**Product**
A palm-sized, poseable musical robot toy. A light touch makes it play a sound and light up.

**Who needs it and why**
- Children aged 2 to 7, at home.
- The buyer is a toy brand that supplies a large retail chain. The chain reviews the range every year, so a second colour version must follow without new tools.

**Volume**
- 100,000 a year.

**Size and mass**
- Standing with its arms hanging, it fits a window box 160 mm high, 105 mm wide and 65 mm deep inside.
- At most 100 g with batteries, so that a two-year-old can wave it about.

**Play**
- Head, arms, hands, legs and feet can be posed by hand, and stay where they are put.
- It stands unaided on the floor and on a 10° slope, and sits with its legs straight ahead.
- Either hand holds an accessory of up to 10 g. The accessories will be drawn later to suit the hand.

**Power**
- 4.5 V from replaceable batteries, about 0.15 W while playing.
- At least 2 hours of playing on one set.

**Safety and abuse**
- Toy safety to ISO 8124 and EN 71, electric toys to IEC 62115.
- Anything that a child can grip takes a 90 N pull for ten seconds, in any direction.
- Joints take a 0.45 N m twist for ten seconds.
- It survives falls of 1.37 m on a hard floor.
- Batteries can be reached only with a tool, and the fastener stays on the toy or its battery cover.
- Used indoors and wiped clean, never immersed.

**The maker**
- A plastic toy moulder with hand assembly benches.
- Moulded sizes scatter by about ±0.05 mm.
- Assembly uses hand tools and simple jigs only.

# The design

Two demands pull against each other. The toy must hold any pose with nothing but friction, and it must survive 90 N on a hand or foot that is only a few millimetres thick where it joins the body. The electronics also need a home that no moving joint cuts off from the rest.

**Everything electric goes in the head**

The sound, light and touch parts could sit in the torso, but then wires to a touch area or a lit face cross the neck, and a child will turn the head round and round. The torso is also busy: the inner ends of shoulder and hip shafts reach into it. So the head takes everything, and no wire crosses a joint.

That makes the head the largest piece, 60 mm wide, 54 deep and 50 high. A 28 x 20 mm board stands behind a blue visor lens and lights it; its LEDs and chips aren't in the model yet. A 20 mm speaker sits behind a grille in the back, with the cells below it.

Three AAA cells would play far longer, but they weigh about 34 g. Three LR44 cells weigh 5.7 g. I expect the toy to weigh 80 to 90 g with the button cells, so AAA cells would take it past 100 g, all of it high up. Button cells it is. At 0.03 A the toy draws 0.03 x 4.5 = 0.135 W, and 0.12 Ah gives 4 hours on paper. Button cells deliver less at that current.

A push button would need a moving panel and a gap in the forehead. A thin copper leaf glued behind the forehead senses a finger through 1.4 mm of plastic and leaves the shell closed.

Button cells are dangerous to swallow. The door therefore has a hook at one end, 1.6 mm under the shell, and an M2 screw at the other. The screw has a waist that keeps it in the door, and runs in a brass insert, since the door will be opened often. A rib on the door keeps the row of cells down in a fall.

**Thirteen joints that stay put**

I want a neck, and a shoulder, elbow, wrist, hip, knee and ankle on each side. A tight plastic fit is the cheap-looking answer, but a fit 0.05 mm tight with ±0.05 mm of scatter runs from loose to double. Ratchets hold, but only in steps. I use O-rings as friction springs instead, and give the plastic bearings 0.1 mm of play a side, or 0.02 mm at the neck, where scatter can use it up, so that fit needs a trial. At shoulders and hips a 2 mm cord is squeezed to 1.55 mm, so 0.05 mm of scatter changes the squeeze by only a ninth. The neck works the same way. Elbows, wrists, knees and ankles squeeze a 1.5 mm cord between two faces.

What must they hold? With the arm level, 10 g in the fist hangs 32 mm from the shoulder: 0.010 x 9.81 x 32 = 3.1 mN m, and the arm adds under 2. On a 10° slope the mass centre lies about 21 mm ahead of the ankles, so 0.09 x 9.81 x 21 = 19 mN m, shared by two. At a friction of 0.25 I estimate that the shoulder slips at 55, the elbow at 30, the knee at 40 and the ankle at 75 mN m. The margin is large enough to allow for wear and creep, but these figures need measuring.

Stops are moulded in: hip 30° back to 99° forward, and knee and elbow straight. With the hip at 90° the heels would lie about 7 mm lower than the seat, and the sitting toy would lean back by about 9° and might tip over. A stop face tilted past 90° would be an undercut in the rear torso, so the face there stays level, and the thigh's upper lug has sides that lean by 9° to lie flat on it. Closed shells at the ankle leave 37° toe down but only 8° toe up.

**What a 90 N pull finds**

Shells are ABS, 1.6 mm thick on head and torso and 1.2 mm on the limbs. The slim links between them decide the other materials.

- *Arm rod.* With the arm straight, a pull along the forearm passes 7.5 mm from the rod's root: 90 x 7.5 = 675 N mm on a section of 6.3 mm³ gives 107 MPa. No plain moulding plastic takes that at this thickness, so the rod is die-cast zinc, 4.6 mm thick.
- *Neck post.* A nod forced with 0.45 N m bends the cored 5 mm stem with 450 / 11.9 = 38 MPa. ABS would be at its limit, so the post is glass-filled nylon.
- *Thigh.* A pull along the leg puts about 37 MPa into the 5 x 4 mm link. Acetal yields at about 60 MPa, so it takes that, and also runs well in the ABS torso.

Shoulder collars are acetal for the same running reason. The antennae are soft TPU, because they point at faces. Their flange shears at 90 / (π x 4.6 x 2.5) = 2.5 MPa.

**Seams that do the fastening**

I could split head and torso left from right, but the seam would then run down the face and chest, and every shoulder and hip would be a closed hole that a flanged shaft must be threaded through. Splitting front from back puts each shaft, ear pod, antenna and the neck ball on the seam. They lie in half seats and are trapped when the shells close, with four 2 mm tapping screws for the head and four for the torso. The ring seats flare toward the seam so that the closing shell does not nip the rubber. Forearms and shins split inner from outer, with the screw heads on the hidden side.

At 100,000 a year all plastic pieces are injection moulded, with draft from the parting plane and slides where a bore or groove crosses it. Left and right limb pieces are mirrored where they must be. The red is in the plastic, and the silver parts are separate mouldings sprayed before assembly. A second colour is therefore a change of granulate, with no masking and no new tool. Battery contacts are stamped from spring steel and the touch leaf from copper.

Bought parts are cells, speaker, slide switch, O-rings, screws, insert, a ribbon that lifts out the cells, wire and two small plug pairs. Six thin leads run inside the head. Four of them lie in a fork on the cell bay and then in a loop, so that both head shells can lie side by side on the bench while the plug goes in.

**Order on the bench**

Limbs first, each with its rings. Then the head: lens and band on the front shell, board, pods, antennae and neck post with its ring, then plugs, rear shell and screws, and last the ear covers, pushed on from behind. The front torso receives the chest badge, then lies on its face for head, legs and arms, and the rear torso closes it. Cells and door come last. The user only ever opens the door.

**Check against the brief**

- Size: met. About 143 mm high over the antennae, 94 wide over the fists and 56 deep, in a box of 160 x 105 x 65 mm.
- Mass, 100 g: 80 to 90 g expected with the slim links, to be weighed with the thicker ones.
- Poses stay, with 10 g in a hand: to be tested; the estimated torques are enough. Each fist has a 3 x 3.7 mm hole for the accessory, whose grip has to be tried once the accessories are drawn.
- Standing on 10°: the heels end 17.6 mm behind the hips and the mass centre is about 80 mm up, so it tips at about 12°. To be tested, as the margin is small.
- Sitting with legs ahead: to be tested. The hip reaches 99°, which brings heels and seat level under an upright back, and the thigh still has over 2 mm of room beside the belly.
- 4.5 V: met, with 3 x 1.5 V. About 0.15 W: to be tested, with 0.135 W expected.
- Two hours of playing: to be tested. They take 0.03 x 2 = 0.06 Ah, half the rated charge; if the cells don't give that at 0.03 A, the board must draw less.
- 90 N in any direction: missed. Sideways at the ankle, the thigh link bends over a 37 mm lever and gives way at about 25 N. Sideways on the hand, the arm rod's root sees 90 x 32 / 6.3 = 457 MPa, and on the nodded head the neck post sees 90 x 31 / 11.9 = 234 MPa, so both fail too. I kept these links slim for the look of the figure, but a limb that snaps off can choke a two-year-old. Thigh link, arm rod and neck post must become thick enough for 90 N sideways, and so must the pins at knee and elbow, the axle, collar and seats that carry them, and the moulded stops, since a pull across the leg at the ankle turns the hip onto its stop with 90 x 41 = 3690 N mm; the sections have to be worked out, and will cost grams and some of the slim look. Along the limbs the pull is to be tested, as it is on the glued ear covers, soles and forearm gems, and the shin has no margin at the knee, so its wall there must be thickened too.
- 0.45 N m twist: to be tested, with shin and sole the likely weak pieces.
- Falls of 1.37 m: to be tested. I estimate that the door's hook draws back 1.1 of its 1.6 mm.
- Batteries behind a tool, with a captive screw: met as drawn. The screw needs a screwdriver, and its 1.5 mm waist hangs in the door's M2 thread.
- Second colour from the same tools: met, as only the granulate changes.
- Hand tools and simple jigs: not shown yet. Pieces are pushed, screwed, glued or soldered, and the insert is melted in, so a bench trial must settle the jigs.
- Touch, sound and light, wiping clean, and the three safety standards: to be tested.

Two more points stay open: the knee rings push the shin halves apart, which may open the seam by about 0.3 mm at the kneecap, so the thicker shin wall must also keep it shut, and the ankle is the one joint where ABS runs on ABS, so it needs a wear test.

I haven't drawn the changes for the 90 N pull yet: the model that follows still has the slim links and the thin shin. Both hold up its release.

design.py (build123d, millimetres) builds the pieces and their assembly, and ends with product, the parts list, where each made piece names the folder of its shop programs. Its other words: bodies: what moves as one, the first standing still; joins: how the copies of a body hold; joints: a tree, each at 0 in the pose drawn; holds_by: the pair that keeps a setting, or hand, or load; flexible: thin and springy; stops: copies that meet at the end of a range; cables: drawn only; order: each copy with the way it comes from, and how far; show: about six seconds of the product at work; stands: false if it is held, hung or bolted down; yearly: how many are made in a year; spec: the ratings, loads, sizes and flows of such a product; turn: leaves its place by turning; drives: what moves each axis; tools: tool points with their payload. Part 1 of 3:

FILE: design.py
"""Touch-and-sound toy robot: a moulded figure with thirteen friction joints, a lit visor and a speaker."""

import math
from functools import cache

from build123d import *


# Shells of head and torso lie toward -Y of their seam; "depth" counts from the seam outward. Rear shells are turned round when fitted.
WALL, LIMB_WALL, RIB = 1.6, 1.2, 1.2
DRAFT, PIN_DRAFT = 1.0, 0.6  # degrees
PLAY, BOND = 0.1, 0.05  # a side, between loose and between bonded pieces
SNUG = 0.02  # play in the seats of the neck
RING_CORD, RING_GAP, FIRM_GAP = 1.5, 1.2, 1.15  # O-rings squeezed between two faces: at elbows and knees, and at wrists and ankles
SEAT_CORD, SEAT_GAP, SEAT_W, SEAT_FLARE = 2, 1.55, 1.5, 0.6  # O-rings squeezed all round in a seat that opens toward the seam
STUB_D, STUB_BEAD = 7, 0.3  # the inner ends of shoulder collars and hip axles, which carry such a ring
RING_SHORE, FIRM_SHORE, ANTENNA_SHORE = 80, 90, 95  # Shore A; the firm rings are those of knees and ankles
GROOVE_W, GROOVE_DEPTH = 0.55, 0.55  # panel lines
HEAD_GROOVE_W = 0.3  # at the seam; draft widens it toward the front
CHEST_GROOVE_W, WAIST_GROOVE_W, LIMB_GROOVE_W, LIMB_GROOVE_DEPTH = 0.9, 0.7, 0.4, 0.3
LIP_H, LIP_OUT, LIP_IN = 0.9, 0.95, 1.85  # height, and how far its two faces lie under the skin
FAR = 32  # reaches through any shell

# Tapping screws: thread, length, pilot, boss, well
SCREW_D, SCREW_L, PILOT, BOSS, WELL = 2, 6, 1.6, 4.0, 4.2  # head and torso
SMALL_D, SMALL_L, SMALL_PILOT, SMALL_BOSS, SMALL_WELL = 1.7, 5, 1.35, 3.5, 3.5  # limbs
SPIGOT, WELL_FLOOR = 0.8, 1.3  # a boss enters its well's end by SPIGOT
SCREW_SEAT = SPIGOT + PLAY + WELL_FLOOR

SHOULDER_POSE, ELBOW_POSE = (-47, 130), (42, 7)
HIP_POSE, KNEE_POSE, ANKLE_POSE = (67, -23), (-27, -5), (3, -3)
HIP_HEIGHT = 52

# Ranges, degrees forward from standing straight
ELBOW_RANGE, HIP_RANGE, KNEE_RANGE, ANKLE_RANGE = (0, 90), (-30, 99), (-60, 0), (-37, 8)
NECK_TILT, NECK_LEAN = 16, 23  # sideways until the head meets the torso, and fore and aft until it meets the stem

# Head, from its centre
HEAD_Z = 65.4  # over the hips
HEAD = (30, 27.2, 25.2)  # half axes
CROWN_LINE = [(0, 10.8), (10.3, 11.5), (13.7, 18.3), (13.9, 27)]
CHIN_LINE = [(0, -13), (5.8, -13), (12.2, -26)]
TOUCH_RIM, TOUCH_PANEL = [(1.8, 12.6), (7.4, 18.1), (6, 19.4)], [(1.2, 13.7), (5.6, 17.9), (4.8, 18.6)]  # half outlines
TOUCH_RIM_H, TOUCH_SUNK = 0.4, 0.2
HEAD_SCREWS = [(15, 11), (15.2, -15.8)]  # and mirrored
NECK_BALL, NECK_BALL_Z = 9, -22.6
NECK_RIM = [(-3.4, 4), (-3.3, 5), (-1.7, 6)]  # the cone under the head: height over the ball's centre, radius
NECK_RING, NECK_GROOVE_R, NECK_GROOVE_W = 8.5, 5.95, (2, 2.7)  # the ring is stretched round the ball; its groove's radius and two widths
NECK_BOX, NECK_SEAT_TOP, NECK_CEILING = 15.6, 2.4, (4.1, 5.5)  # width, and heights over the ball's centre

# Visor band, ear covers and lens
BAND, BAND_Z = (32.1, 28.5, 27.4), -0.9  # half axes and centre of its outer face
BAND_EDGES = [(-10.5, 22.2), (-6.5, 29.5), (5.2, 29.5), (9, 23.3)]  # height, depth: the bevels above and below
EAR_PLATE_X = (20, 33)  # the ear plates' outlines (depth, height) at these two widths
CHEEK = ([(0, -17), (4, -15.2), (9, -12.2), (15, -8.4), (15, 6.8), (9.8, 8), (6, 10.2), (0, 13)],
         [(0, -14.2), (3.5, -12.4), (8, -9.7), (13, -6.4), (13, 4), (8.6, 5.4), (5, 7.5), (0, 9.6)])
EAR_COVER = ([(0, 13), (6, 11.5), (12, 5), (14.5, -5), (14.8, -11.5), (10.5, -16.8), (0, -17)],
             [(0, 9.6), (5, 8.4), (11, 4), (14.2, -4.8), (14.4, -11.2), (10, -15.4), (0, -14.2)])
VISOR_W, VISOR_H, VISOR_Z, VISOR_SUNK = 45.6, 6.6, -0.45, 0.35
VISOR_BEAD = (39, 2.2)
VISOR_FLANGE, VISOR_FLANGE_T, VISOR_DEPTH = 0.9, 1.1, 14
BAND_PEGS, BAND_PEG_D, BAND_PEG_DEPTH = [(9, -7.1)], 1.6, 21.5  # and mirrored
COVER_PEGS, COVER_PEG_D, COVER_PEG_L = [(24.3, -9), (26.6, -4)], 1.4, 2.6

# Ear pods, along X from the head's centre: (x, radius)
EAR_Z = -1
POD_NECK, POD_FLANGE, POD_BORE = 7.3, 8.4, 6.0  # radii
POD_END, POD_INSIDE, POD_SEAT, POD_SHOULDER = 25.2, 26.4, 30.4, 31.6
POD_PLAY, POD_LEAD = 0.2, 0.3  # room for paint and glue under the brim; chamfer on both sides of the groove
POD_FACE = [(30.75, 10.1), (31.2, 10.1), (34.2, 6.9), (34.2, 6.2), (32.8, 5.5)]
EAR_LENS_FLANGE_T, EAR_LENS_FACE = 1.1, [(32.5, 5.4), (33.2, 3.6), (34, 0)]

# Antennae: (length from the head's skin, radius)
ANTENNA_AT, ANTENNA_LEAN = (23.2, 0, 15.9), 41
ANTENNA = [(-0.4, 2.7), (3, 3.1), (8, 3.2), (13, 2.8), (17.5, 1.9), (19.8, 1.1), (20.6, 0)]
ANTENNA_NECK, ANTENNA_FLANGE, ANTENNA_ROOT = 2.3, 4.8, (-5.1, -2.6)

# Board, behind the visor
BOARD_W, BOARD_H, BOARD_T, BOARD_R, BOARD_Z, BOARD_DEPTH = 28, 20, 1.0, 1.5, -3.5, 10
BOARD_HOLES, BOARD_HOLE = [(-10.5, -6.8), (10.5, -6.8)], 2.2
BOARD_RESTS, BOARD_REST_D = [(-4.2, 8.7), (4.2, 8.7)], 2.2  # posts that take the push on the upper plug
LOOM_SOCKET, TOUCH_SOCKET = (4, (0, 7.4)), (2, (-1, -8.4))  # ways, and the middle of the row of pins
SOCKET_PITCH, SOCKET_END, SOCKET_DEEP, SOCKET_H, SOCKET_WALL, SOCKET_OFFSET = 1.25, 1.5, 3.2, 4.2, 0.5, 0.45  # Molex PicoBlade 53047
PLUG_H, PLUG_MATED, PLUG_KEY, PLUG_GRIP = 4, 5.7, 0.6, 0.04  # Molex PicoBlade 51021, with its friction lock
LEAD_D = 0.7  # 30 AWG
ELECTRODE_W, ELECTRODE_L, ELECTRODE_R, ELECTRODE_T, ELECTRODE_LEAN = 20, 14, 4, 0.4, 47  # under the touch panel

# Back of the head
SPEAKER_Z, SPEAKER_DEPTH, SPEAKER_OPEN = 10.2, 11, 17.2
SPEAKER_RIBS, SPEAKER_RIB_H = (90, 200, 340), 1.2  # angles of the ribs that centre it
GRILLE_HOLE, GRILLE_PITCH = 1.8, 3.2
CELL_D, CELL_H, CELLS = 11.6, 5.4, 3  # IEC LR44
BAY_L, BAY_H, BAY_Z, BAY_FLOOR = 17.4, 12, -8.6, 8.6
RIBBON_W, RIBBON_T, RIBBON_GLUED = 5, 0.1, 9  # lifts the middle cell out; height of its glued end
RIBBON_FOLD, RIBBON_TAIL = -4.5, [(1.5, 0), (5, 3)]  # its tail lies across the cells, and is folded back: place along the bay's height, and rise
SIGN_AT, SIGN_L, SIGN_W, SIGN_H, SIGN_CELL = (5.2, 3.8), 3.2, 0.8, 0.4, (2.4, 3.2)  # polarity on the bay's floor, to IEC 62115
FORK_Z, FORK_W, FORK_SLOT, FORK_L = -13, 2.4, 1, 4.2  # holds the leads on the back of the bay
DOOR_T, DOOR_W, DOOR_H, DOOR_TAB_H, DOOR_X = 1.3, 20.6, 15, 7.4, (-18, 13.3)  # its two tabs end at DOOR_X
DOOR_SCREW_X, DOOR_SEAT, DOOR_BOSS, DOOR_FLOOR = -14.3, 17.8, 6.6, 1.2
DOOR_WELL, DOOR_HOLE, DOOR_GAP, DOOR_SCREW_L = 4.3, 2.4, 0.2, 7
DOOR_THREAD, DOOR_PITCH, DOOR_WAIST = 2, 0.4, (1.5, 4.4)  # the screw is run through a thread in the door, and then hangs captive by its waist
INSERT_SEAT = DOOR_SEAT + DOOR_FLOOR - DOOR_WAIST[1]  # so the screw's thread leaves the insert 0.6 before it meets the door's
HOOK_W, HOOK_ROOT, HOOK_REACH, HOOK_SLOT = 5, 1.2, 1.8, 6
INSERT_D, INSERT_L, INSERT_HOLE = 3, 3, 2.7  # heat-set insert M2 over its knurl, and the smaller hole that it is melted into
INSERT_TEETH = 20  # of its knurl
SWITCH_AT, SWITCH_DEPTH, SWITCH_DISH = (18, 2.5), 17.2, (5, 8.4)
CONTACT_T, CONTACT_W, CONTACT_H, CONTACT_R = 0.2, 7, 11.8, 0.3
TAG_W, TAG_L, TAG_SLOT, TAG_HOLE, TAG_HOLE_AT = 3, 4.5, 1.0, 1.5, -3
TONGUE_W, TONGUE_ROOT, TONGUE_L, TONGUE_FLAT, TONGUE_GAP, TONGUE_BEND_R = 3.4, 10.8, 8.8, 8, 0.6, 1.0

# Torso, from the hips' axis
BELLY, BELLY_Z = (21.2, 18.9), 12.6  # half width and half depth, and their height
CHEST_H, CHEST_FULL, SEAT_H, SEAT_FULL = 27.3, 2.5, 23.2, 2.25  # heights of the egg's two halves, and their exponents
GUARD, GUARD_AT, GUARD_RISE, GUARD_BLEND = (18.4, 10.5, 11.3), (15.6, 0, 24), 22, 2.5
GUARD_FACE = [(21.7, 8), (21.8, 23.5), (25.5, 29.5), (28.6, 31.6), (29, 42)]
SCOOP = [(27, 11.6), (12.3, 1), (11.4, -14)]
HIP_BOSS = [(7, 7.8), (15.3, 6.3), (17.2, 6.2)]  # x, radius
HIP_RIM = [(14.6, 6.2), (15.8, 7), (16.8, 7)]
NECK_TROUGH, TROUGH_FLOOR, TROUGH_TOP = [(-2, 34.5), (12.5, 33.8), (18, 29.6)], 4.3, (10.5, 42)  # depth and height of its floor; half widths
CHEST_LINE = [(5, 23.8), (14.2, 16.4), (19.3, 16.3)]
WAIST_LINE, WAIST_R = [(3.6, 8.6), (6.6, 13.5), (16.2, 9.7), (23, 9.5)], 5.6  # the radius of its bow under the bezel
BELT_LINE = [(0, 1.5), (3.3, 1.5), (5.2, -3.6), (13, -3.6)]
TORSO_SCREWS, TORSO_PILOT_L = [(7, 22), (-7, 22), (0, 4.8), (0, -3.6)], 12.4  # beside the rings' seats
SHOULDER_RIB_H, HIP_RIB_H = 19, 15
WEB, SHOULDER_WEB_AT, HIP_WEB_AT = 1, 6.2, 5.5  # thickness, and distances from the axes
BEZEL = [(1.2, 10.7), (3.1, 11.8), (5.2, 16.4), (6.4, 22), (5.5, 26.5), (2.2, 29)]  # half outline
BEZEL_CREASE, GEM_RIM = (18.5, 10), (5.6, 5.1, 0.45)  # depth of the ridge and fall to its sides, degrees; the rim's radii and height
BEZEL_T, BEZEL_KNEE = 2.0, (16.2, 17.4)  # its back bends at this depth and height
BEZEL_PEGS, BEZEL_PEG_D, BEZEL_PEG_L = [(0, 12.8), (0, 15.8)], 1.5, 2.2
GEM_D, GEM_Z, GEM_TILT, GEM_CROWN, GEM_TAPER = 8.8, 23.2, 25, 1.1, 6

# Neck post, from the hips' axis
STEM_D = 5
NECK_FOOT, NECK_FOOT_T = 7, 1.6  # square
NECK_FOOT_TOP = NECK_TROUGH[0][1] - WALL - 0.2
NECK_BORE, NECK_BORE_END = 1.8, 2.6  # cored from the foot to this height over the ball's centre
NECK_TAIL_D, NECK_TAIL_H = 3, 6.8  # on top of the ball: it shares the load on the nod's stop with the stem

# Shoulder, along X from the torso's middle
SHOULDER_Z = 22.1
COLLAR = [(23.4, 5.2), (23.9, 4.6), (24, 3.5), (24.9, 3.4), (25, 3), (25.4, 2.9)]  # x, radius
COLLAR_JOURNAL, COLLAR_FLANGE, SHOULDER_RING_X, SHOULDER_RIB = 5.5, 8.4, 13.2, (16.25, 17.85)
ROD_D, ROD_X, ROD_BEND_R, ROD_BEND, ROD_REACH = 4.6, 25.1, 8.6, 75, 4.9  # straight to ROD_X, bent, straight again to the elbow
SHANK_D, SHANK_FLATS, SHANK_L = 4, 3.2, 7
ROD_THREAD, ROD_PITCH, ROD_SCREW_L = 1.6, 0.35, 5  # ISO 7045
ROD_DRILLED, ROD_TAPPED, ROD_COUNTERSINK = 5.6, 4.6, 1.9  # the thread in the shank
EYE_D, EYE_T, EYE_TAIL = 6.6, 2.8, (2.2, 5)  # width and reach of the tail that stops the straight arm

# Forearm, from the elbow: X outward, -Z to the wrist
FOREARM = [(-12.6, 7.2), (-8, 8.1), (-3, 8.2), (3, 7.7), (8, 5.5), (11.2, 3.1), (12.8, 1.2)]  # z, half width
FOREARM_SEAM, FOREARM_OUT, FOREARM_IN = 1.4, 5.5, 6.6  # the seam's x, and the two halves' heights
GUARD_RIM, GUARD_STEP = 2.4, -2
CUFF_FACET, CUFF_LINE = [(5.8, -12.6), (8.5, -8)], [(4.6, -11.3), (9, -6.8)]  # y, z
KNUCKLE = [(-3.2, 4.1), (-4.7, 3.4), (-5.2, 2.5)]  # x, radius
KNUCKLE_TIE, KNUCKLE_TIE_Z = (5.4, 2.6), -3.6
ELBOW_SEAT, WRIST_SCREW_SEAT = -3.7, -2.4
WRIST_SCREW_Z = -7.4
ELBOW_SHOULDER, ELBOW_SPIGOT, ELBOW_PILOT_L, WRIST_PILOT_L = 5.4, 0.3, 5.8, 4.8
ARM_GEM, ARM_GEM_Z, ARM_GEM_FLOOR, ARM_GEM_H = (11.4, 6.2), -2, 4.7, 2.3
ARM_SCOOP, ARM_SCOOP_Z = (14.4, 5), -1.6  # the shallow hollow that runs out beyond the gem's two ends

# Fist, from the wrist
WRIST_PEG, WRIST_HEAD, WRIST_HEAD_T, WRIST_BORE = 4.5, 6.6, 1, 2.2
WRIST_POCKET, WRIST_RAMP = 8, (1.2, 0.4)  # room for the ring; length and rise of its lead-in
PALM = [(0, 4.2, 5.2), (-3, 4.3, 5.5), (-6.5, 4.3, 5.7)]  # z, half thickness, half width
FINGER = [(0, -4.8), (3.5, -5.2), (3.7, -11.6), (2, -13.8), (0, -14.2), (-3.8, -13.7), (-5.6, -11.8), (-5.4, -7), (-3.2, -5.4)]
FINGER_W, FINGER_EDGE, FINGER_SHORT = 3, 0.45, (0.3, 0, 0.2, 0.9)  # from the index finger to the little one
FIST_PLAN = [(-9, 5.2), (0, 5.95), (2.4, 5.6), (5.5, 4.3)]  # x, half width
THUMB = [(-2, -0.6), (-3.6, -0.8), (-5.2, -4.8), (-7.8, -7.4), (-7.4, -10.4), (-5, -10.8), (-2, -10.9)]
THUMB_SIDES = [(-4.5, 0.02, 0.11), (-0.6, -0.12, 0.06)]  # y at the wrist, and its slopes along x and z
HAND_PLATE = (5.1, 4.5, -4.4, -11.4)  # x, half width, z from and to
HAND_PANEL, HAND_BEVEL = (2.4, 3.6), 0.7
PALM_EDGE, PALM_STEP = [(3.9, 4), (2.8, -2.4), (0.4, -5.2)], 0.3  # the ball of the thumb stands proud of the back of the hand
FINGER_SEAMS = {1: [[(0.8, -10.4), (1.9, -12)], [(-1.4, -7.7), (-6, -7.1)], [(0.7, -7.6), (0.7, -4.6)]], -1: [[(2, -7.2), (2, -4.6)]]}  # by the little finger, and by the thumb
FINGER_SEAM_Y = 5.2
GRIP_HOLE, GRIP_AT = (3, 3.7), (-0.3, -9.1)

# Thigh, along X from the torso's middle
HUB = [(17.2, 4.3), (22.3, 4.3), (22.5, 3.7), (23, 3.7), (23.3, 4.1), (24.7, 4.1), (25.6, 3.1)]  # x, radius
AXLE_D, AXLE_FILLET, AXLE_FLANGE, AXLE_BORE = 7, 0.6, 8.6, 2.8
HIP_RING_X, HIP_RIB = 6, (9.9, 11.2)
HIP_LUG = (3.4, 6.4, 1.7)  # width, reach and thickness
HIP_LEDGE = 2.35  # the forward stop's level face lies so far under the axis; the upper lug's sides lean, to lie flat on it past 90 degrees
LINK_X, LINK_W, LINK_T, LINK_EDGE = 19.5, 5, 4, 0.7
LEG_X, THIGH_L = 26, 22.8
KNEE_D, KNEE_W, KNEE_PIN, KNEE_TAIL = 6.6, 4.4, 3.5, (2, 4.7)

# Shin, from the knee: z, half width, front, back, fullness
SHIN = [(5, 4.9, -6.1, 3.2, 3.2), (-3, 6.7, -8.9, 5.2, 2.6), (-10, 7.9, -9.1, 7.2, 2.5), (-17, 8.2, -8.4, 8, 2.5)]
SHIN_EDGE = [(-12, 4.2), (10, 4), (10, -7.4), (2.2, -13.7), (-5.2, -14.2), (-7.4, -10.5), (-12, -10.5)]  # y, z
KNEE_SLOT, KNEE_SLOT_Z = 3.5, -0.3  # half width and floor
KNEECAP_LINE = [(-2.4, 4.6), (-7.9, -3.1), (-11, -3.1)]
SKIRT_LINE = [(-7.4, -12), (0.4, -10.8), (3.7, -7.5), (9, -7.2)]
SHIN_SCREW, SHIN_SCREW_SEAT, SHIN_PILOT_L = (2.4, -6.1), -3.6, 7  # close under the knee, whose rings it squeezes
KNEE_TIE, KNEE_TIE_AT = (4.4, 2.8), (1.2, -3.6)  # joins the ring's pad and the stop to the screw's boss
KNEECAP_RIB, KNEECAP_RIB_AT = (10, RIB), (-4, -4.5)  # from that boss to the front wall
KNEE_STOP, KNEE_SOCKET = (4, 1.8), 1.2  # the rib that stops the straight leg; depth of the pin's socket
ANKLE, ANKLE_R, ANKLE_HALF = (9, -18.3), 3.3, 2.8  # the shin's tongue
SHIN_TONGUE = [(2.6, -6), (5.8, -6), (7.4, -9), (11.7, -16.7), (5.9, -19.1), (3, -9.6)]  # y, z

# Foot, from the ankle's axis
SOLE_Z, SOLE_TOP, TREAD_DEPTH = -5.1, -3.2, 0.7
RIM = [(9.5, -10.6), (9.4, -17), (7.4, -24.6), (4, -28.5), (0, -29.5)]  # half outline
RIM_ROWS = [(SOLE_Z, 1.1), (-4.3, 0), (-0.3, 0.1), (0.7, 1)]  # z, drawn in by
HEEL_HALF, HEEL_END = 7.2, 8.6
TREAD = [(3.6, -24.4), (7, -11.7), (4.8, 4.1)]  # half outline
INSTEP, INSTEP_Z, INSTEP_H = [(-23.2, 4.9), (-18.5, 6.1), (-13, 6.8), (-8, 7), (-3, 6.5), (1, 5.2)], -4, 10.4  # y, half width
TOE_CAP, TOE_CAP_Y = (4, 4.4, 6.4), -22
DRUM_R, HEEL_TOP = 5.2, -1.7
ANKLE_SLOT, ARCH_R = (-6.4, 3.6), 3.5
FOOT_SCREW, FOOT_SCREW_SEAT, SOLE_POST = (-9.7, 1.5), -3.2, (4, 3.8)
ANKLE_PIVOT, ANKLE_SPIGOT, ANKLE_PILOT_L = 3.5, 0.4, 10.6  # the outer disc's pivot, which bottoms in the inner one
DISC = [(HEEL_HALF + BOND, 4.3), (9.4, 4.2), (9.9, 3.7), (9.9, 3.2), (10.6, 2.9), (10.6, 2.3), (10.2, 2)]  # x, radius

# Speaker, 20 x 4
SPEAKER_D = 20  # outside diameter
SPEAKER_H = 4  # depth over all
SPEAKER_RIM = 1.6  # width of the gasket on the rim
SPEAKER_RIM_H = 0.5  # gasket thickness
SPEAKER_TRAY = 2  # basket depth, rim to floor
SPEAKER_FLOOR = 14.6  # diameter of the basket's floor
SPEAKER_CUP = 10  # magnet cup diameter
SPEAKER_VENT = 1.6  # vents in the floor
SPEAKER_OHMS = 100  # high, for the button cells' sake

# Slide switch
SLIDE_SWITCH_L = 8.5  # body length along the travel
SLIDE_SWITCH_W = 3.7  # body width
SLIDE_SWITCH_H = 3.5  # body height, along the lever
SLIDE_SWITCH_TURN = 0  # 0: lever up from the board, 90: lever level with the board
SLIDE_SWITCH_MID = 1.75  # height of the body's middle above the board
SLIDE_SWITCH_LEVER = 4  # how far the lever stands out
SLIDE_SWITCH_LEVER_X = 2  # lever size along the travel
SLIDE_SWITCH_LEVER_Y = 1.5  # lever size across
SLIDE_SWITCH_TRAVEL = 2  # travel from one position to the next
SLIDE_SWITCH_WAYS = 2  # positions
SLIDE_SWITCH_PINS = [[-2.5, 0], [0, 0], [2.5, 0]]  # pins' places on the board, x and y
SLIDE_SWITCH_PEGS = []  # x of the frame's solder legs, if it has them
SLIDE_SWITCH_PIN = 0.6  # pin width


# ---------------------------------------------------------------- forms that several pieces share

def slope(degrees):
    return math.tan(math.radians(degrees))


def mirrored(half):
    """An outline or line that is symmetric about x = 0, from its right half."""
    return [(-x, y) for x, y in reversed(half) if x] + list(half)


def both_sides(places):
    return [(side * x, y) for x, y in places for side in (1, -1)]


def at_depth(depth):
    return Plane.XZ.offset(depth)


def outline(points, radius=0.0, grow=0.0):
    """A flat polygon, grown all round, with round corners."""
    wire = Wire.make_polygon(points)
    face = Face(wire.offset_2d(grow, kind=Kind.INTERSECTION) if grow else wire)
    face = face if face.normal_at().Z > 0 else -face
    return face.fillet_2d(radius, face.vertices()) if radius else face


def panel_line(points, radius, width=GROOVE_W):
    """The band that a groove takes along a line with round corners."""
    with BuildLine() as line:
        FilletPolyline(*points, radius=radius)
    return Face(line.wire().offset_2d(width / 2))


def prism(face, plane, way):
    return Solid.extrude(plane * face, way)


def tapered(points, radius, grow, depth, draft=DRAFT):
    """An outline of the front view, true at this depth, as a body that widens toward the front."""
    ends = [at_depth(at) * outline(points, radius, grow + (at - depth) * slope(draft)).outer_wire() for at in (6, FAR)]
    return Solid.make_loft(ends, ruled=True)


def post(plane, at, d, length, draft=PIN_DRAFT):
    """A boss or core pin that starts d across on the plane, and widens along its normal (or against it, if length is negative)."""
    base = Plane(plane.from_local_coords(at), z_dir=plane.z_dir * math.copysign(1, length))
    if not draft:
        return Solid.make_cylinder(d / 2, abs(length), base)
    return Solid.make_cone(d / 2, d / 2 + abs(length) * slope(draft), abs(length), base)


def block(plane, at, w, h, length, draft=PIN_DRAFT):
    """A rib or pocket that starts w x h on the plane, and widens like a post."""
    ends = [(0, 0), (length, abs(length) * slope(draft))]
    return faceted(*[[plane.from_local_coords((at[0] + a * (w / 2 + more), at[1] + b * (h / 2 + more), z))
                      for a, b in ((1, 1), (-1, 1), (-1, -1), (1, -1))] for z, more in ends])


def turned(rows, plane=Plane.YZ):
    """A solid of revolution about the plane's normal, from rows of (length, radius)."""
    rows = [(rows[0][0], 0)] * bool(rows[0][1]) + list(rows) + [(rows[-1][0], 0)] * bool(rows[-1][1])
    return Solid.revolve(Face(Wire.make_polygon([plane.from_local_coords((r, 0, h)) for h, r in rows])), 360, Axis(plane.origin, plane.z_dir))


def oval(radii, inset=0.0, start=(0, 1, 0), axis=(1, 0, 0)):
    """An ellipsoid, or the one that lies inset under it, with a small flat at each end of the axis."""
    long, first, second = (abs(Vector(radii).dot(way)) - inset for way in (Vector(axis), Vector(start), Vector(axis).cross(Vector(start))))
    angles = [math.radians(a) for a in range(-80, 81, 10)]
    return spindle([(long * math.sin(a), first * math.cos(a), second * math.cos(a)) for a in angles], start, axis)


def spindle(rows, start, axis=(0, 0, 1), ruled=False):
    """A smooth solid through elliptic sections, from rows of (length, half axis toward start, half axis across)."""
    axis, start = Vector(axis), Vector(start)
    turns = [k * math.pi / 8 for k in range(16)]
    rings = [[axis * h + start * a * math.cos(t) + axis.cross(start) * b * math.sin(t) for t in turns] for h, a, b in rows]
    return Solid.make_loft([ring(points) for points in rings], ruled)


def ring(points):
    return Wire([Edge.make_spline(points, periodic=True, parameters=list(range(len(points) + 1)))])


def faceted(*sections):
    """A solid through polygons, with a facet between each two edges."""
    sections = [[Vector(p) for p in s] for s in sections]
    faces = [Face(Wire.make_polygon(s)) for s in (sections[0], sections[-1])]
    for near, far in zip(sections, sections[1:]):
        for k in range(len(near)):
            a, b, c, d = near[k - 1], near[k], far[k], far[k - 1]
            flat = abs((b - a).cross(d - a).normalized().dot(c - a)) < 1e-7
            faces.append(Face(Wire.make_polygon([a, b, c, d])) if flat else Face.make_surface_from_curves(Edge.make_line(a, b), Edge.make_line(d, c)))
    return Solid(Shell(faces)).fix()


def pair(solid):
    return [solid, solid.mirror(Plane.YZ)]


def front_half():
    return Solid.make_box(120, 40, 120, Plane((-60, -40, -60)))


def oval_depth(radii, inset, x, z):
    a, b, c = (r - inset for r in radii)
    return b * math.sqrt(1 - (x / a) ** 2 - (z / c) ** 2)


def screw_bosses(places):
    return [post(at_depth(-SPIGOT), at, BOSS, FAR) for at in places]


def screw_tubes(places):
    return [post(at_depth(PLAY), at, WELL + 2 * RIB, FAR) for at in places]


def screw_wells(places):
    """Wells for the screws' heads, with the through hole and the socket for the other shell's boss."""
    rows = [(-1, BOSS / 2 + PLAY), (SPIGOT + PLAY, BOSS / 2 + PLAY), (SPIGOT + PLAY, SCREW_D / 2 + PLAY),
            (SCREW_SEAT, SCREW_D / 2 + PLAY), (SCREW_SEAT, WELL / 2), (FAR, WELL / 2 + FAR * slope(PIN_DRAFT))]
    return [turned(rows, Plane((x, 0, z), z_dir=(0, -1, 0))) for x, z in places]


def pilot(plane, at, length, d=PILOT):
    """A pilot hole with its lead-in, along the plane's normal (or against it, if length is negative)."""
    base = Plane(plane.from_local_coords(at), z_dir=plane.z_dir * math.copysign(1, length))
    return turned([(-0.1, d / 2 + 0.35), (0.25, d / 2 + 0.03), (abs(length), d / 2 + 0.03 - abs(length) * slope(PIN_DRAFT))], base)


def ring_stub(x):
    """Rows of (length, radius) for a shaft's end whose groove carries a friction ring at x, behind a bead with a lead-in."""
    r, bead = STUB_D / 2, STUB_D / 2 + STUB_BEAD
    return [(x - 1.8, 0), (x - 1.75, r - 0.4), (x - 1.2, bead), (x - 0.9, bead), (x - 0.6, r), (x + 0.6, r), (x + 0.9, bead)]


def flared_bore(plane, r):
    """The outline of a ring's seat, with a ramp on each side of the seam so that the shells close over the ring without nipping it."""
    reach = r + SEAT_FLARE
    along, across = r * r / reach, r * math.sqrt(1 - (r / reach) ** 2)
    with BuildLine(plane) as bore:
        for side in (1, -1):
            Polyline((side * along, across), (side * reach, 0), (side * along, -across))
            ThreePointArc((along, side * across), (0, side * r), (-along, side * across))
    return bore.wire()


# ---------------------------------------------------------------- head

EAR = Plane((0, 0, EAR_Z), x_dir=(0, 1, 0), z_dir=(1, 0, 0))
BALL = Plane((0, 0, NECK_BALL_Z), x_dir=(0, 1, 0), z_dir=(0, 0, 1))
ANTENNA_PLACE = Pos(ANTENNA_AT) * Rot(0, ANTENNA_LEAN, 0)
LEAN = math.radians(ELECTRODE_LEAN)
ELECTRODE_PLACE = Pos(0, (WALL - HEAD[1]) * math.sin(LEAN), (HEAD[2] - WALL) * math.cos(LEAN)) * Rot(ELECTRODE_LEAN - 2.3, 0, 0)
CELL_DEPTH = BAY_FLOOR + RIBBON_T + CELL_D / 2


@cache
def head_skin(inset=0.0):
    return oval(HEAD, inset)


@cache
def band_skin(inset=0.0):
    return Pos(0, 0, BAND_Z) * oval(BAND, inset)


def neck_rim():
    return turned(NECK_RIM, BALL) & front_half()


def neck_land(d, start, end, grow=0.0):
    """The flared land that the stem or the tail lies flat on when the head is nodded as far as it goes."""
    throat = (d / 2 + SNUG + grow) / math.cos(math.radians(NECK_LEAN))
    return turned([(height, throat + abs(height) * slope(NECK_LEAN)) for height in (start, end)], BALL)


def neck_mouth(grow=0.0):
    return neck_land(STEM_D, -4 * STEM_D, -1, grow)


def neck_groove():
    """The groove that squeezes the ring on the ball, with ramps at the seam."""
    floor, mouth = (w / 2 for w in NECK_GROOVE_W)
    flanks = turned([(-mouth, NECK_BALL / 2 - 0.5), (-floor, NECK_GROOVE_R + 1), (floor, NECK_GROOVE_R + 1), (mouth, NECK_BALL / 2 - 0.5)], BALL)
    return flanks & Solid.extrude(Face(flared_bore(Plane.XY.offset(NECK_BALL_Z - 2), NECK_GROOVE_R)), (0, 0, 4))


def head_seats():
    """Half seats along the seam for the ear pods, the antennae and the neck's ball, ring and tail."""
    pod = turned([(POD_END - 2, POD_FLANGE + PLAY), (POD_INSIDE - BOND, POD_FLANGE + PLAY), (POD_INSIDE + BOND, POD_NECK + PLAY), (40, POD_NECK + PLAY)], EAR)
    low, high = ANTENNA_ROOT
    foot, base = ANTENNA[0]
    rows = [(low - PLAY, ANTENNA_FLANGE + PLAY), (high, ANTENNA_FLANGE + PLAY), (high, ANTENNA_NECK), (foot, ANTENNA_NECK), (foot, base + PLAY), (2, base + 0.5)]
    root = ANTENNA_PLACE * turned(rows, Plane.XY.rotated((0, 0, 90)))
    tail = neck_land(NECK_TAIL_D, NECK_CEILING[0] - 0.4, NECK_CEILING[1] + 0.4)
    return [*pair(pod), *pair(root), neck_mouth(), Solid.make_sphere(NECK_BALL / 2 + SNUG, BALL), neck_groove(), tail]


def head_ribs():
    """The neck's seat and the box over it, the pads under the antennae, and the ribs that tie the lower screws to the wall."""
    x, z = HEAD_SCREWS[1]
    tie = block(Plane((x, -LIP_H - 0.3, z), x_dir=(0.55, 0, -0.83), z_dir=(0, -1, 0)), (4, 0), 7, RIB, FAR)
    under, over = (NECK_BALL_Z + height for height in NECK_CEILING)
    box = block(at_depth(0), (0, over - 4.5), NECK_BOX, 9, FAR)
    pocket = block(at_depth(0), (0, (NECK_BALL_Z + NECK_SEAT_TOP + under) / 2), NECK_BOX - 2 * RIB, NECK_CEILING[0] - NECK_SEAT_TOP, FAR, -PIN_DRAFT)
    pad = ANTENNA_PLACE * block(at_depth(0), (0, ANTENNA_ROOT[1] + RIB), 2 * (ANTENNA_FLANGE + RIB), 2 * RIB - PLAY, FAR)
    return [box - pocket, *pair(pad), *pair(tie)]


def visor_window(grow=0.0, draft=DRAFT, size=(VISOR_W, VISOR_H)):
    """The visor's round-ended outline, widening toward the front."""
    ends = []
    for depth in (VISOR_DEPTH - 4, FAR):
        more = 2 * (grow + (depth - VISOR_DEPTH) * slope(draft))
        with BuildSketch(at_depth(depth)) as slot:
            with Locations((0, VISOR_Z)):
                SlotOverall(size[0] + more, size[1] + more)
        ends.append(slot.sketch.wire())
    return Solid.make_loft(ends, ruled=True)


def head_line(half, radius):
    """A panel line that widens toward the front, for draft."""
    ends = [at_depth(depth) * panel_line(mirrored(half), radius, HEAD_GROOVE_W + 2 * depth * slope(PIN_DRAFT)).outer_wire() for depth in (-1, FAR)]
    return Solid.make_loft(ends, ruled=True)


def make_head_front():
    screws, holes = both_sides(HEAD_SCREWS), [(x, BOARD_Z + z) for x, z in BOARD_HOLES]
    board_face = at_depth(BOARD_DEPTH + BOARD_T)
    with BuildPart() as shell:
        add(front_half())
        add(head_skin(WALL), mode=Mode.SUBTRACT)
        add(visor_window(VISOR_FLANGE + 2.6, PIN_DRAFT) - head_skin(VISOR_FLANGE_T + RIB))  # ledge behind the lens
        add(screw_bosses(screws) + head_ribs())
        add([post(board_face, at, BOSS, FAR) for at in holes] + [post(board_face, (x, BOARD_Z + z), BOARD_REST_D, FAR) for x, z in BOARD_RESTS])
        add(head_skin(), mode=Mode.INTERSECT)
        add(neck_rim())
        with BuildSketch(Plane.XZ):  # rebate for the rear shell's lip
            Ellipse(HEAD[0] - LIP_OUT + PLAY, HEAD[2] - LIP_OUT + PLAY)
            Ellipse(HEAD[0] - LIP_IN - PLAY, HEAD[2] - LIP_IN - PLAY, mode=Mode.SUBTRACT)
            with Locations((0, NECK_BALL_Z)):
                Rectangle(NECK_BOX - 4 * PLAY, NECK_BALL, mode=Mode.SUBTRACT)
        extrude(amount=LIP_H + PLAY, mode=Mode.SUBTRACT)
        add(head_seats(), mode=Mode.SUBTRACT)
        add(visor_window(VISOR_FLANGE + PLAY) - head_skin(VISOR_FLANGE_T + BOND), mode=Mode.SUBTRACT)  # recess for the lens's flange
        add(visor_window(-0.4), mode=Mode.SUBTRACT)
        for cutter in (head_line(CROWN_LINE, 5), head_line(CHIN_LINE[1:], 2.5)):
            add(cutter - head_skin(GROOVE_DEPTH), mode=Mode.SUBTRACT)
        add((tapered(mirrored(TOUCH_RIM), 0.5, 0, 20, -DRAFT) & head_skin(-TOUCH_RIM_H)) - head_skin(GROOVE_DEPTH))
        add(tapered(mirrored(TOUCH_PANEL), 0.3, 0, 20) - head_skin(TOUCH_SUNK), mode=Mode.SUBTRACT)
        add([post(at_depth(BAND_PEG_DEPTH - 2), at, BAND_PEG_D + 2 * BOND, 10, 0) for at in both_sides(BAND_PEGS)], mode=Mode.SUBTRACT)
        add([pilot(at_depth(-SPIGOT), at, oval_depth(HEAD, WALL, *at) - 0.5) for at in screws], mode=Mode.SUBTRACT)
        add([pilot(board_face, at, oval_depth(HEAD, WALL, *at) - BOARD_DEPTH - 2) for at in holes], mode=Mode.SUBTRACT)
    return shell.part


def door_outline(grow=0.0):
    """The door's plan, with a tab for the screw and one for the hook, drawn through the back of the head."""
    (left, right), wide, tab = DOOR_X, DOOR_W / 2, DOOR_TAB_H / 2
    half = [(right, tab), (wide, tab), (wide, DOOR_H / 2), (-wide, DOOR_H / 2), (-wide, tab), (left, tab)]
    points = [(x, BAY_Z + z) for x, z in half] + [(x, BAY_Z - z) for x, z in reversed(half)]
    return tapered(points, 0.8, grow, DOOR_SEAT + 4)


def hook_slot():
    return block(at_depth(BAY_FLOOR), (DOOR_X[1], BAY_Z), HOOK_SLOT, HOOK_W + 0.6, FAR, 0)


def polarity_signs():
    """A plus and a minus, and under each a cell with its cap toward minus."""
    (x, z), (can_l, can_d) = SIGN_AT, SIGN_CELL
    with BuildSketch(at_depth(BAY_FLOOR)) as signs:
        with Locations((x, BAY_Z + z), (-x, BAY_Z + z)):
            Rectangle(SIGN_L, SIGN_W)
        with Locations((x, BAY_Z + z)):
            Rectangle(SIGN_W, SIGN_L)
        with Locations((x, BAY_Z - z), (-x, BAY_Z - z)):
            Rectangle(can_l, can_d)
            with Locations((-can_l / 2, 0)):
                Rectangle(SIGN_W, can_d / 2)
    return signs.sketch


def cover_pegs(d, length):
    """Pegs, or their holes, along the depth: they reach so far in under the head's skin."""
    return [post(at_depth(oval_depth(HEAD, 0, *at) - length), at, d, FAR) for at in COVER_PEGS]


def make_head_rear():
    screws, door_screw = both_sides(HEAD_SCREWS), (DOOR_SCREW_X, BAY_Z)
    insert_hole = [(-2 * INSERT_L, INSERT_HOLE / 2 + 2 * INSERT_L * slope(PIN_DRAFT)), (0, INSERT_HOLE / 2), (0, DOOR_HOLE / 2), (1, DOOR_HOLE / 2),
                   (DOOR_SEAT - INSERT_SEAT + PLAY, DOOR_HOLE / 2 + 0.4)]
    switch_back = SWITCH_DEPTH - SLIDE_SWITCH_H + 0.8
    with BuildPart() as shell:
        add(front_half())
        add(head_skin(WALL), mode=Mode.SUBTRACT)
        with BuildSketch(at_depth(-LIP_H)):  # lip
            Ellipse(HEAD[0] - LIP_OUT, HEAD[2] - LIP_OUT)
        lip = extrude(amount=7, mode=Mode.PRIVATE)
        for depth, under in ((-LIP_H, LIP_IN), (7 - LIP_H, LIP_IN + 7 * slope(DRAFT))):
            with BuildSketch(at_depth(depth)):
                Ellipse(HEAD[0] - under, HEAD[2] - under)
        add(lip - loft(mode=Mode.PRIVATE) - block(at_depth(0), (0, NECK_BALL_Z), NECK_BOX - 2 * PLAY, NECK_BALL, -2, 0))
        add(screw_tubes(screws) + head_ribs())
        # speaker seat with three locating ribs
        add(post(at_depth(SPEAKER_DEPTH), (0, SPEAKER_Z), SPEAKER_OPEN + 2 * RIB, FAR, DRAFT) - post(at_depth(SPEAKER_DEPTH), (0, SPEAKER_Z), SPEAKER_OPEN, FAR, -DRAFT))
        for angle in SPEAKER_RIBS:
            spoke = Plane((0, SPEAKER_RIB_H - SPEAKER_DEPTH, SPEAKER_Z), x_dir=(math.cos(math.radians(angle)), 0, math.sin(math.radians(angle))), z_dir=(0, -1, 0))
            add(block(spoke, (SPEAKER_D / 2 + 0.4, 0), 2, RIB, FAR) - post(spoke, (0, 0), SPEAKER_D + 2 * PLAY, SPEAKER_RIB_H, 0))
        # cell bay, ledge for the door, boss for its insert, pocket for the switch
        add(block(at_depth(BAY_FLOOR - RIB), (0, BAY_Z), BAY_L + 2 * RIB, BAY_H + 2 * RIB, FAR))
        add(door_outline(RIB) - head_skin(DOOR_T + RIB + PLAY))
        add([post(at_depth(DOOR_SEAT - RIB), door_screw, DOOR_BOSS + 2.6, FAR), post(at_depth(INSERT_SEAT - INSERT_L), door_screw, 2 * INSERT_D, FAR)])
        add([block(at_depth(BAY_FLOOR - RIB - FORK_L), (0, FORK_Z + side * (FORK_SLOT + RIB + PLAY) / 2), FORK_W, RIB, FORK_L + PLAY) for side in (1, -1)])
        add(block(at_depth(switch_back), SWITCH_AT, SLIDE_SWITCH_W + 2.8, SLIDE_SWITCH_L + 2.4, FAR))
        add(head_skin(), mode=Mode.INTERSECT)
        add(neck_rim())
        add(head_seats(), mode=Mode.SUBTRACT)
        add(screw_wells(screws), mode=Mode.SUBTRACT)
        with BuildSketch(at_depth(SPEAKER_DEPTH)):  # grille
            with Locations((0, SPEAKER_Z)):
                Circle(GRILLE_HOLE / 2)
                with PolarLocations(GRILLE_PITCH, 6):
                    Circle(GRILLE_HOLE / 2)
                with PolarLocations(2 * GRILLE_PITCH, 12):
                    Circle(GRILLE_HOLE / 2)
        extrude(amount=FAR, mode=Mode.SUBTRACT)
        add(door_outline(DOOR_GAP) - head_skin(DOOR_T + BOND), mode=Mode.SUBTRACT)
        add(block(at_depth(BAY_FLOOR), (0, BAY_Z), BAY_L, BAY_H, FAR), mode=Mode.SUBTRACT)
        extrude(polarity_signs(), amount=SIGN_H, dir=(0, -1, 0))
        add(hook_slot() & head_skin(DOOR_T - PLAY), mode=Mode.SUBTRACT)
        add(post(at_depth(DOOR_SEAT), door_screw, DOOR_BOSS + 0.6, FAR), mode=Mode.SUBTRACT)
        add(turned(insert_hole, Plane((DOOR_SCREW_X, -INSERT_SEAT, BAY_Z), z_dir=(0, -1, 0))), mode=Mode.SUBTRACT)
        add([hole for peg in cover_pegs(COVER_PEG_D + 2 * BOND, COVER_PEG_L + 0.3) for hole in pair(peg)], mode=Mode.SUBTRACT)
        with BuildSketch(at_depth(BAY_FLOOR + PLAY)):  # slots for the contacts' tags
            with Locations(*both_sides([((BAY_L - TAG_SLOT) / 2 - 0.01, BAY_Z)])):
                Rectangle(TAG_SLOT, TAG_W + PLAY)
        extrude(amount=-2, mode=Mode.SUBTRACT)
        add(block(at_depth(SWITCH_DEPTH), SWITCH_AT, SLIDE_SWITCH_W + 2 * BOND, SLIDE_SWITCH_L + 2 * BOND, -4, 0), mode=Mode.SUBTRACT)
        add(block(at_depth(SWITCH_DEPTH - 1), SWITCH_AT, SLIDE_SWITCH_LEVER_Y + 1, SLIDE_SWITCH_LEVER_X + SLIDE_SWITCH_TRAVEL + 1, 3, 0), mode=Mode.SUBTRACT)
        with BuildSketch(at_depth(SWITCH_DEPTH + RIB)):  # finger dish round the lever
            with Locations(SWITCH_AT):
                RectangleRounded(SWITCH_DISH[0] - 0.6, SWITCH_DISH[1], 1.5)
        extrude(amount=8, taper=-2, mode=Mode.SUBTRACT)
    return shell.part


@cache
def door_moulding():
    screw = (DOOR_SCREW_X, BAY_Z)
    with BuildPart() as door:
        add(door_outline() - head_skin(DOOR_T))
        add(post(at_depth(DOOR_SEAT), screw, DOOR_BOSS, FAR))
        add(block(at_depth(CELL_DEPTH + CELL_D / 2 + 3 * RIBBON_T + BOND), (0, BAY_Z), CELLS * CELL_H, RIB, FAR))  # keeps the cells down
        add(head_skin(), mode=Mode.INTERSECT)
        hook = block(at_depth(BAY_FLOOR), (DOOR_X[1] + (HOOK_REACH - HOOK_ROOT) / 2, BAY_Z), HOOK_ROOT + HOOK_REACH, HOOK_W, FAR, 0) & head_skin(DOOR_T / 2)
        wall = block(at_depth(BAY_FLOOR), (DOOR_X[1] + HOOK_REACH, BAY_Z), 2 * HOOK_REACH, 2 * HOOK_W, FAR, 0) - head_skin(DOOR_T + PLAY)
        add(hook - wall - head_skin(DOOR_T + PLAY + RIB))
        add(post(at_depth(DOOR_SEAT + DOOR_FLOOR), screw, DOOR_WELL, FAR), mode=Mode.SUBTRACT)
        add(post(at_depth(DOOR_SEAT - 1), screw, DOOR_THREAD - DOOR_PITCH, 4, 0), mode=Mode.SUBTRACT)
    return door.part


def make_battery_door():
    with BuildPart() as door:
        add(door_moulding())
        add(post(at_depth(DOOR_SEAT - 1), (DOOR_SCREW_X, BAY_Z), DOOR_THREAD, 4, 0), mode=Mode.SUBTRACT)  # tapped M2
    return door.part


def ear_plate(outlines):
    return faceted(*[[(x, -depth, z) for depth, z in points] for x, points in zip(EAR_PLATE_X, outlines)])


def pod_seat():
    """The hole and the spot face for an ear pod."""
    hole, face = POD_NECK + POD_PLAY + BOND, POD_SEAT - POD_PLAY + BOND
    return turned([(POD_END, hole), (face, hole), (face - PLAY, 11), (40, 11)], EAR)


def make_visor_band():
    strip = spindle([(z, depth, depth * HEAD[0] / HEAD[1]) for z, depth in BAND_EDGES], (0, 1, 0), ruled=True)
    with BuildPart() as band:
        add(strip & front_half())
        add(pair(ear_plate(CHEEK)))
        add(band_skin(), mode=Mode.INTERSECT)
        add(head_skin(-BOND), mode=Mode.SUBTRACT)
        add([post(at_depth(BAND_PEG_DEPTH + 1), at, BAND_PEG_D, 10, 0) & head_skin(-0.5) for at in both_sides(BAND_PEGS)])
        add(visor_window(), mode=Mode.SUBTRACT)
        add(pair(pod_seat()), mode=Mode.SUBTRACT)
    return band.part


@cache
def make_ear_cover_right():
    with BuildPart() as cover:
        add(ear_plate(EAR_COVER))
        add(band_skin(), mode=Mode.INTERSECT)
        add(head_skin(-BOND), mode=Mode.SUBTRACT)
        add([peg & head_skin(-0.5) for peg in cover_pegs(COVER_PEG_D, COVER_PEG_L)])
        add(pod_seat(), mode=Mode.SUBTRACT)
    return cover.part


def other_hand(piece, plane=Plane.YZ):
    with BuildPart() as copy:
        mirror(piece, about=plane)
    return copy.part


def make_ear_cover_left():
    return other_hand(make_ear_cover_right())


def make_visor_lens():
    with BuildPart() as lens:
        add(visor_window(VISOR_FLANGE, 0) & head_skin())
        add(visor_window(-BOND, -PIN_DRAFT) & band_skin(VISOR_SUNK))
        add(visor_window(0, 0, VISOR_BEAD) & band_skin(BOND))
        add(head_skin(VISOR_FLANGE_T), mode=Mode.SUBTRACT)
    return lens.part


def make_ear_pod():
    with BuildPart() as pod:
        with BuildSketch():
            Polygon((POD_END, POD_BORE + PLAY), (POD_END, POD_FLANGE), (POD_INSIDE - POD_LEAD - BOND, POD_FLANGE), (POD_INSIDE - BOND, POD_FLANGE - POD_LEAD),
                    (POD_INSIDE, POD_NECK), (POD_SEAT, POD_NECK), (POD_FACE[0][0] - POD_LEAD, POD_FACE[0][1] - POD_LEAD),
                    *POD_FACE, (POD_SHOULDER, POD_FACE[-1][1]), (POD_SHOULDER, POD_BORE), align=None)
        revolve(axis=Axis.X)
    return pod.part


def make_ear_lens():
    back, flange = POD_SHOULDER - EAR_LENS_FLANGE_T, POD_BORE - BOND
    with BuildPart() as lens:
        with BuildSketch():
            Polygon((back, 0), (back, flange), (POD_SHOULDER, flange), (POD_SHOULDER, EAR_LENS_FACE[0][1]), *EAR_LENS_FACE, align=None)
        revolve(axis=Axis.X)
    return lens.part


def make_antenna():
    (low, high), horn = ANTENNA_ROOT, [(r, h) for h, r in ANTENNA]
    with BuildPart() as antenna:
        with BuildSketch(Plane.XZ):
            with BuildLine():
                Polyline(horn[-1], (0, low), (ANTENNA_FLANGE, low + PLAY), (ANTENNA_FLANGE, high - BOND), (ANTENNA_NECK, high), (ANTENNA_NECK, horn[0][1]), horn[0])
                Spline(*horn, tangents=[(0.15, 1), (-1, 0)])
            make_face()
        revolve(axis=Axis.Z)
    return antenna.part

def make_neck_post():
    """From the ball's centre; the square foot is keyed under the torso's neck trough."""
    foot_top = NECK_FOOT_TOP - HEAD_Z - NECK_BALL_Z
    bottom = foot_top - NECK_FOOT_T
    with BuildPart() as neck:
        Sphere(NECK_BALL / 2)
        add(turned([(0, NECK_TAIL_D / 2), (NECK_TAIL_H - 0.2, NECK_TAIL_D / 2), (NECK_TAIL_H, NECK_TAIL_D / 2 - 0.2)], Plane.XY))
        add(post(Plane.XY, (0, 0), STEM_D, foot_top - 0.5, 0))
        with BuildSketch(Plane.XZ):
            with Locations((0, foot_top - NECK_FOOT_T / 2)):
                Rectangle(NECK_FOOT, NECK_FOOT_T)
        extrude(amount=NECK_FOOT / 2, both=True, taper=PIN_DRAFT)
        add(post(Plane.XY.offset(NECK_BORE_END), (0, 0), NECK_BORE, bottom - NECK_BORE_END - 1), mode=Mode.SUBTRACT)
    return neck.part


def electrode_form(inset):
    return ELECTRODE_PLACE.inverse() * head_skin(WALL + BOND + inset)


def make_electrode():
    with BuildPart() as leaf:
        with BuildSketch():
            RectangleRounded(ELECTRODE_W, ELECTRODE_L, ELECTRODE_R)
        extrude(amount=5, both=True)
        add(electrode_form(0), mode=Mode.INTERSECT)
        add(electrode_form(ELECTRODE_T), mode=Mode.SUBTRACT)
    return leaf.part


def make_board():
    with BuildPart() as board:
        with BuildSketch():
            RectangleRounded(BOARD_W, BOARD_H, BOARD_R)
            with Locations(*BOARD_HOLES):
                Circle(BOARD_HOLE / 2, mode=Mode.SUBTRACT)
        extrude(amount=BOARD_T)
    return board.part


TONGUE_RISE = (BAY_L - CELLS * CELL_H) / 2  # from the bay's end wall to the cell
TONGUE_ANGLE = math.degrees(math.asin((TONGUE_RISE - CONTACT_T) / (TONGUE_FLAT + 0.1)))


def contact_blank():
    """The plate with its solder tag: X runs from the bay's floor toward the door."""
    with BuildSketch() as blank:
        Rectangle(CONTACT_H, CONTACT_W, align=(Align.MIN, Align.CENTER))
        Rectangle(TAG_L, TAG_W, align=(Align.MAX, Align.CENTER))
        fillet(blank.vertices(), CONTACT_R)
        with Locations((TAG_HOLE_AT, 0)):
            Circle(TAG_HOLE / 2, mode=Mode.SUBTRACT)
    return blank.sketch


def make_battery_contact():
    with BuildPart() as contact:
        extrude(contact_blank(), amount=CONTACT_T)
        with Locations((TONGUE_ROOT, 0, 0)):
            Box(TONGUE_L, TONGUE_W + 2 * TONGUE_GAP, 1, align=(Align.MAX, Align.CENTER, Align.CENTER), mode=Mode.SUBTRACT)
        with BuildSketch(Plane.XZ):  # spring tongue
            with BuildLine():
                bend = JernArc((TONGUE_ROOT, CONTACT_T / 2), (-1, 0), TONGUE_BEND_R + CONTACT_T / 2, -TONGUE_ANGLE)
                Line(bend @ 1, bend @ 1 + (bend % 1) * TONGUE_FLAT)
            trace(line_width=CONTACT_T)
        extrude(amount=TONGUE_W / 2, both=True)
    return contact.part


# ---------------------------------------------------------------- torso

GEM_PLANE = Plane((0, -BEZEL_KNEE[0] + (GEM_Z - BEZEL_KNEE[1]) * slope(GEM_TILT), GEM_Z), x_dir=(1, 0, 0), z_dir=(0, -1, slope(GEM_TILT)))  # the bezel's back
RING_SEATS = [(SHOULDER_RING_X, SHOULDER_Z), (HIP_RING_X, 0)]
HIP_FLANGE_FACE = HIP_RIB[0] - 1.5 * PLAY


def egg_rows(inset):
    rows = []
    for angle in range(-84, 85, 12):
        high, full = (CHEST_H, CHEST_FULL) if angle > 0 else (SEAT_H, SEAT_FULL)
        c, s = math.cos(math.radians(angle)), math.sin(math.radians(angle))
        reach = (c ** full + abs(s) ** full) ** (-1 / full)
        rows.append((BELLY_Z + (high - inset) * reach * s, (BELLY[0] - inset) * reach * c))
    return rows


@cache
def egg(inset=0.0):
    return spindle([(z, r * (BELLY[1] - inset) / (BELLY[0] - inset), r) for z, r in egg_rows(inset)], (0, 1, 0))


def guard(inset):
    return Pos(GUARD_AT) * Rot(0, -GUARD_RISE, 0) * oval(GUARD, inset)


def side_cut(line, radius, inset, way):
    """All that lies outboard of a line of the front view, drafted from the seam."""
    face = outline([*line, (50, line[-1][1]), (50, line[0][1])], grow=inset)
    corner = face.vertices().sort_by_distance(line[1])[0]
    return Pos(Vector(way) * -0.1) * prism(face.fillet_2d(radius + inset, [corner]), Plane.XZ, way)


@cache
def torso_form(inset=0.0):
    """The egg with its shoulder guards, hip scoops and bosses, and the trough for the neck."""
    (inner, base), waist, (end, rim) = HIP_BOSS
    flare = [(waist[0] - inset / 4, waist[1] - inset)] if inset else HIP_RIM
    boss = turned([(inner, base - inset), *flare, (end - inset - PLAY, rim - inset), (end - inset, 0)])
    wide, top = TROUGH_TOP
    trough = faceted(*[[(-TROUGH_FLOOR - inset / 2 - depth / 80, -depth, z - inset), (TROUGH_FLOOR + inset / 2 + depth / 80, -depth, z - inset),
                        (wide + inset * 1.2 + depth / 80, -depth, top), (-wide - inset * 1.2 - depth / 80, -depth, top)]
                       for depth, z in [(d - inset / 3 * (d > 0), z) for d, z in NECK_TROUGH]])
    with BuildPart() as form:
        add(egg(inset))
        add(pair(guard(inset)))
        fillet(form.edges().filter_by(lambda edge: edge.is_closed).sort_by(SortBy.LENGTH)[-2:], GUARD_BLEND + inset)
        add(pair(side_cut(GUARD_FACE, 8, inset, (-1.6, -FAR, 0))), mode=Mode.SUBTRACT)
        add(pair(side_cut(SCOOP, 4, inset, (-1.4, -FAR, 1.4))), mode=Mode.SUBTRACT)
        add(pair(boss))
        add(trough, mode=Mode.SUBTRACT)
    return form.part


def torso_seats():
    """Half seats along the seam for the shoulder collars, the hip axles, their rings and the neck's stem."""
    shoulder = Plane((0, 0, SHOULDER_Z), x_dir=(0, 1, 0), z_dir=(1, 0, 0))
    journal, drum, bore, mouth = COLLAR_JOURNAL / 2 + PLAY, COLLAR[0][1] + 0.25, AXLE_D / 2 + PLAY, HUB[0][0] - AXLE_FILLET
    collar = turned([(SHOULDER_RIB[0] - 0.3, journal), (SHOULDER_RIB[1] + 0.3, journal), (SHOULDER_RIB[1] + 0.3, drum), (40, drum)], shoulder)
    axle = turned([(HIP_RIB[0] - 0.3, bore), (mouth + PLAY, bore), (mouth + 2 * AXLE_FILLET, bore + 2 * AXLE_FILLET - PLAY)])
    rings = [Solid.extrude(Face(flared_bore(Plane((x - SEAT_W, 0, z), x_dir=(0, 0, 1), z_dir=(1, 0, 0)), STUB_D / 2 + SEAT_GAP)), (2 * SEAT_W - 0.3, 0, 0))
             for x, z in RING_SEATS]
    return [*[copy for seat in (collar, axle, *rings) for copy in pair(seat)], post(Plane.XY.offset(NECK_FOOT_TOP - 0.5), (0, 0), STEM_D + SNUG, 20, 0)]


def torso_ribs():
    """Bearing ribs and ring seats of shoulders and hips, the webs that tie them to the wall, and the box that keys the neck's foot."""
    shoulder = block(at_depth(0), (sum(SHOULDER_RIB) / 2, SHOULDER_Z + 2), SHOULDER_RIB[1] - SHOULDER_RIB[0], SHOULDER_RIB_H, FAR)
    webs = [block(at_depth(0), (SHOULDER_RIB[1] + 4, SHOULDER_Z + side * SHOULDER_WEB_AT), 9, WEB, FAR) for side in (1, -1)]
    webs.append(block(at_depth(0), (HIP_RIB[1] + 2.4, HIP_WEB_AT), 5.8, RIB + PLAY, FAR))
    hip = block(at_depth(0), (sum(HIP_RIB) / 2, -1), HIP_RIB[1] - HIP_RIB[0], HIP_RIB_H, FAR)
    seats = [block(at_depth(0), (x, z - down / 2), SEAT_W, STUB_D + 2 * (SEAT_GAP + SEAT_FLARE + RIB) + down, FAR) for (x, z), down in zip(RING_SEATS, (0, 4))]
    key = block(at_depth(0), (NECK_FOOT / 2 + RIB / 2 + BOND, NECK_FOOT_TOP), RIB, 2 * NECK_FOOT_T, FAR)
    shelf = block(at_depth(0), (0, NECK_FOOT_TOP - NECK_FOOT_T - RIB / 2 - BOND), NECK_FOOT + 2 * RIB, RIB, FAR)
    return [shelf, *[copy for rib in (shoulder, hip, key, *webs, *seats) for copy in pair(rib)]]


def torso_lip(outer, inner, depth, length):
    """The stretch of the seam under the belly where one shell's lip enters the other."""
    def seat(inset):
        points = [(r, z) for z, r in egg_rows(inset)[:5]]
        points = [(-r, z) for r, z in reversed(points)] + points
        return Face(Wire([Edge.make_spline(points), Edge.make_line(points[-1], points[0])]))
    strip = (seat(outer) - seat(inner)) & outline(mirrored([(8, -20), (8, -5)]), grow=PLAY * (depth >= 0))
    return prism(strip.face(), at_depth(depth), (0, -length, length * slope(1.5)))


def torso_shell(features):
    with BuildPart() as shell:
        add(front_half())
        add(torso_form(WALL), mode=Mode.SUBTRACT)
        add(torso_ribs() + features)
        add(torso_form(), mode=Mode.INTERSECT)
        add(torso_seats(), mode=Mode.SUBTRACT)
    return shell.part


def torso_groove(line, width=GROOVE_W, radius=0.6):
    return prism(panel_line(line, radius, width), at_depth(-1), (0, -FAR, 0)) - egg(GROOVE_DEPTH)


def bezel_back(lift=0.0):
    """All that lies in front of the bezel's bent back, or of the face that lies lift before it."""
    depth, z = BEZEL_KNEE
    line = [(-depth, 0), (-depth, z), (-depth + 16 * slope(GEM_TILT), z + 16), (-FAR - 2, z + 16), (-FAR - 2, 0)]
    return Pos(0, -lift, 0) * prism(outline(line), Plane.YZ.offset(-20), (40, 0, 0))
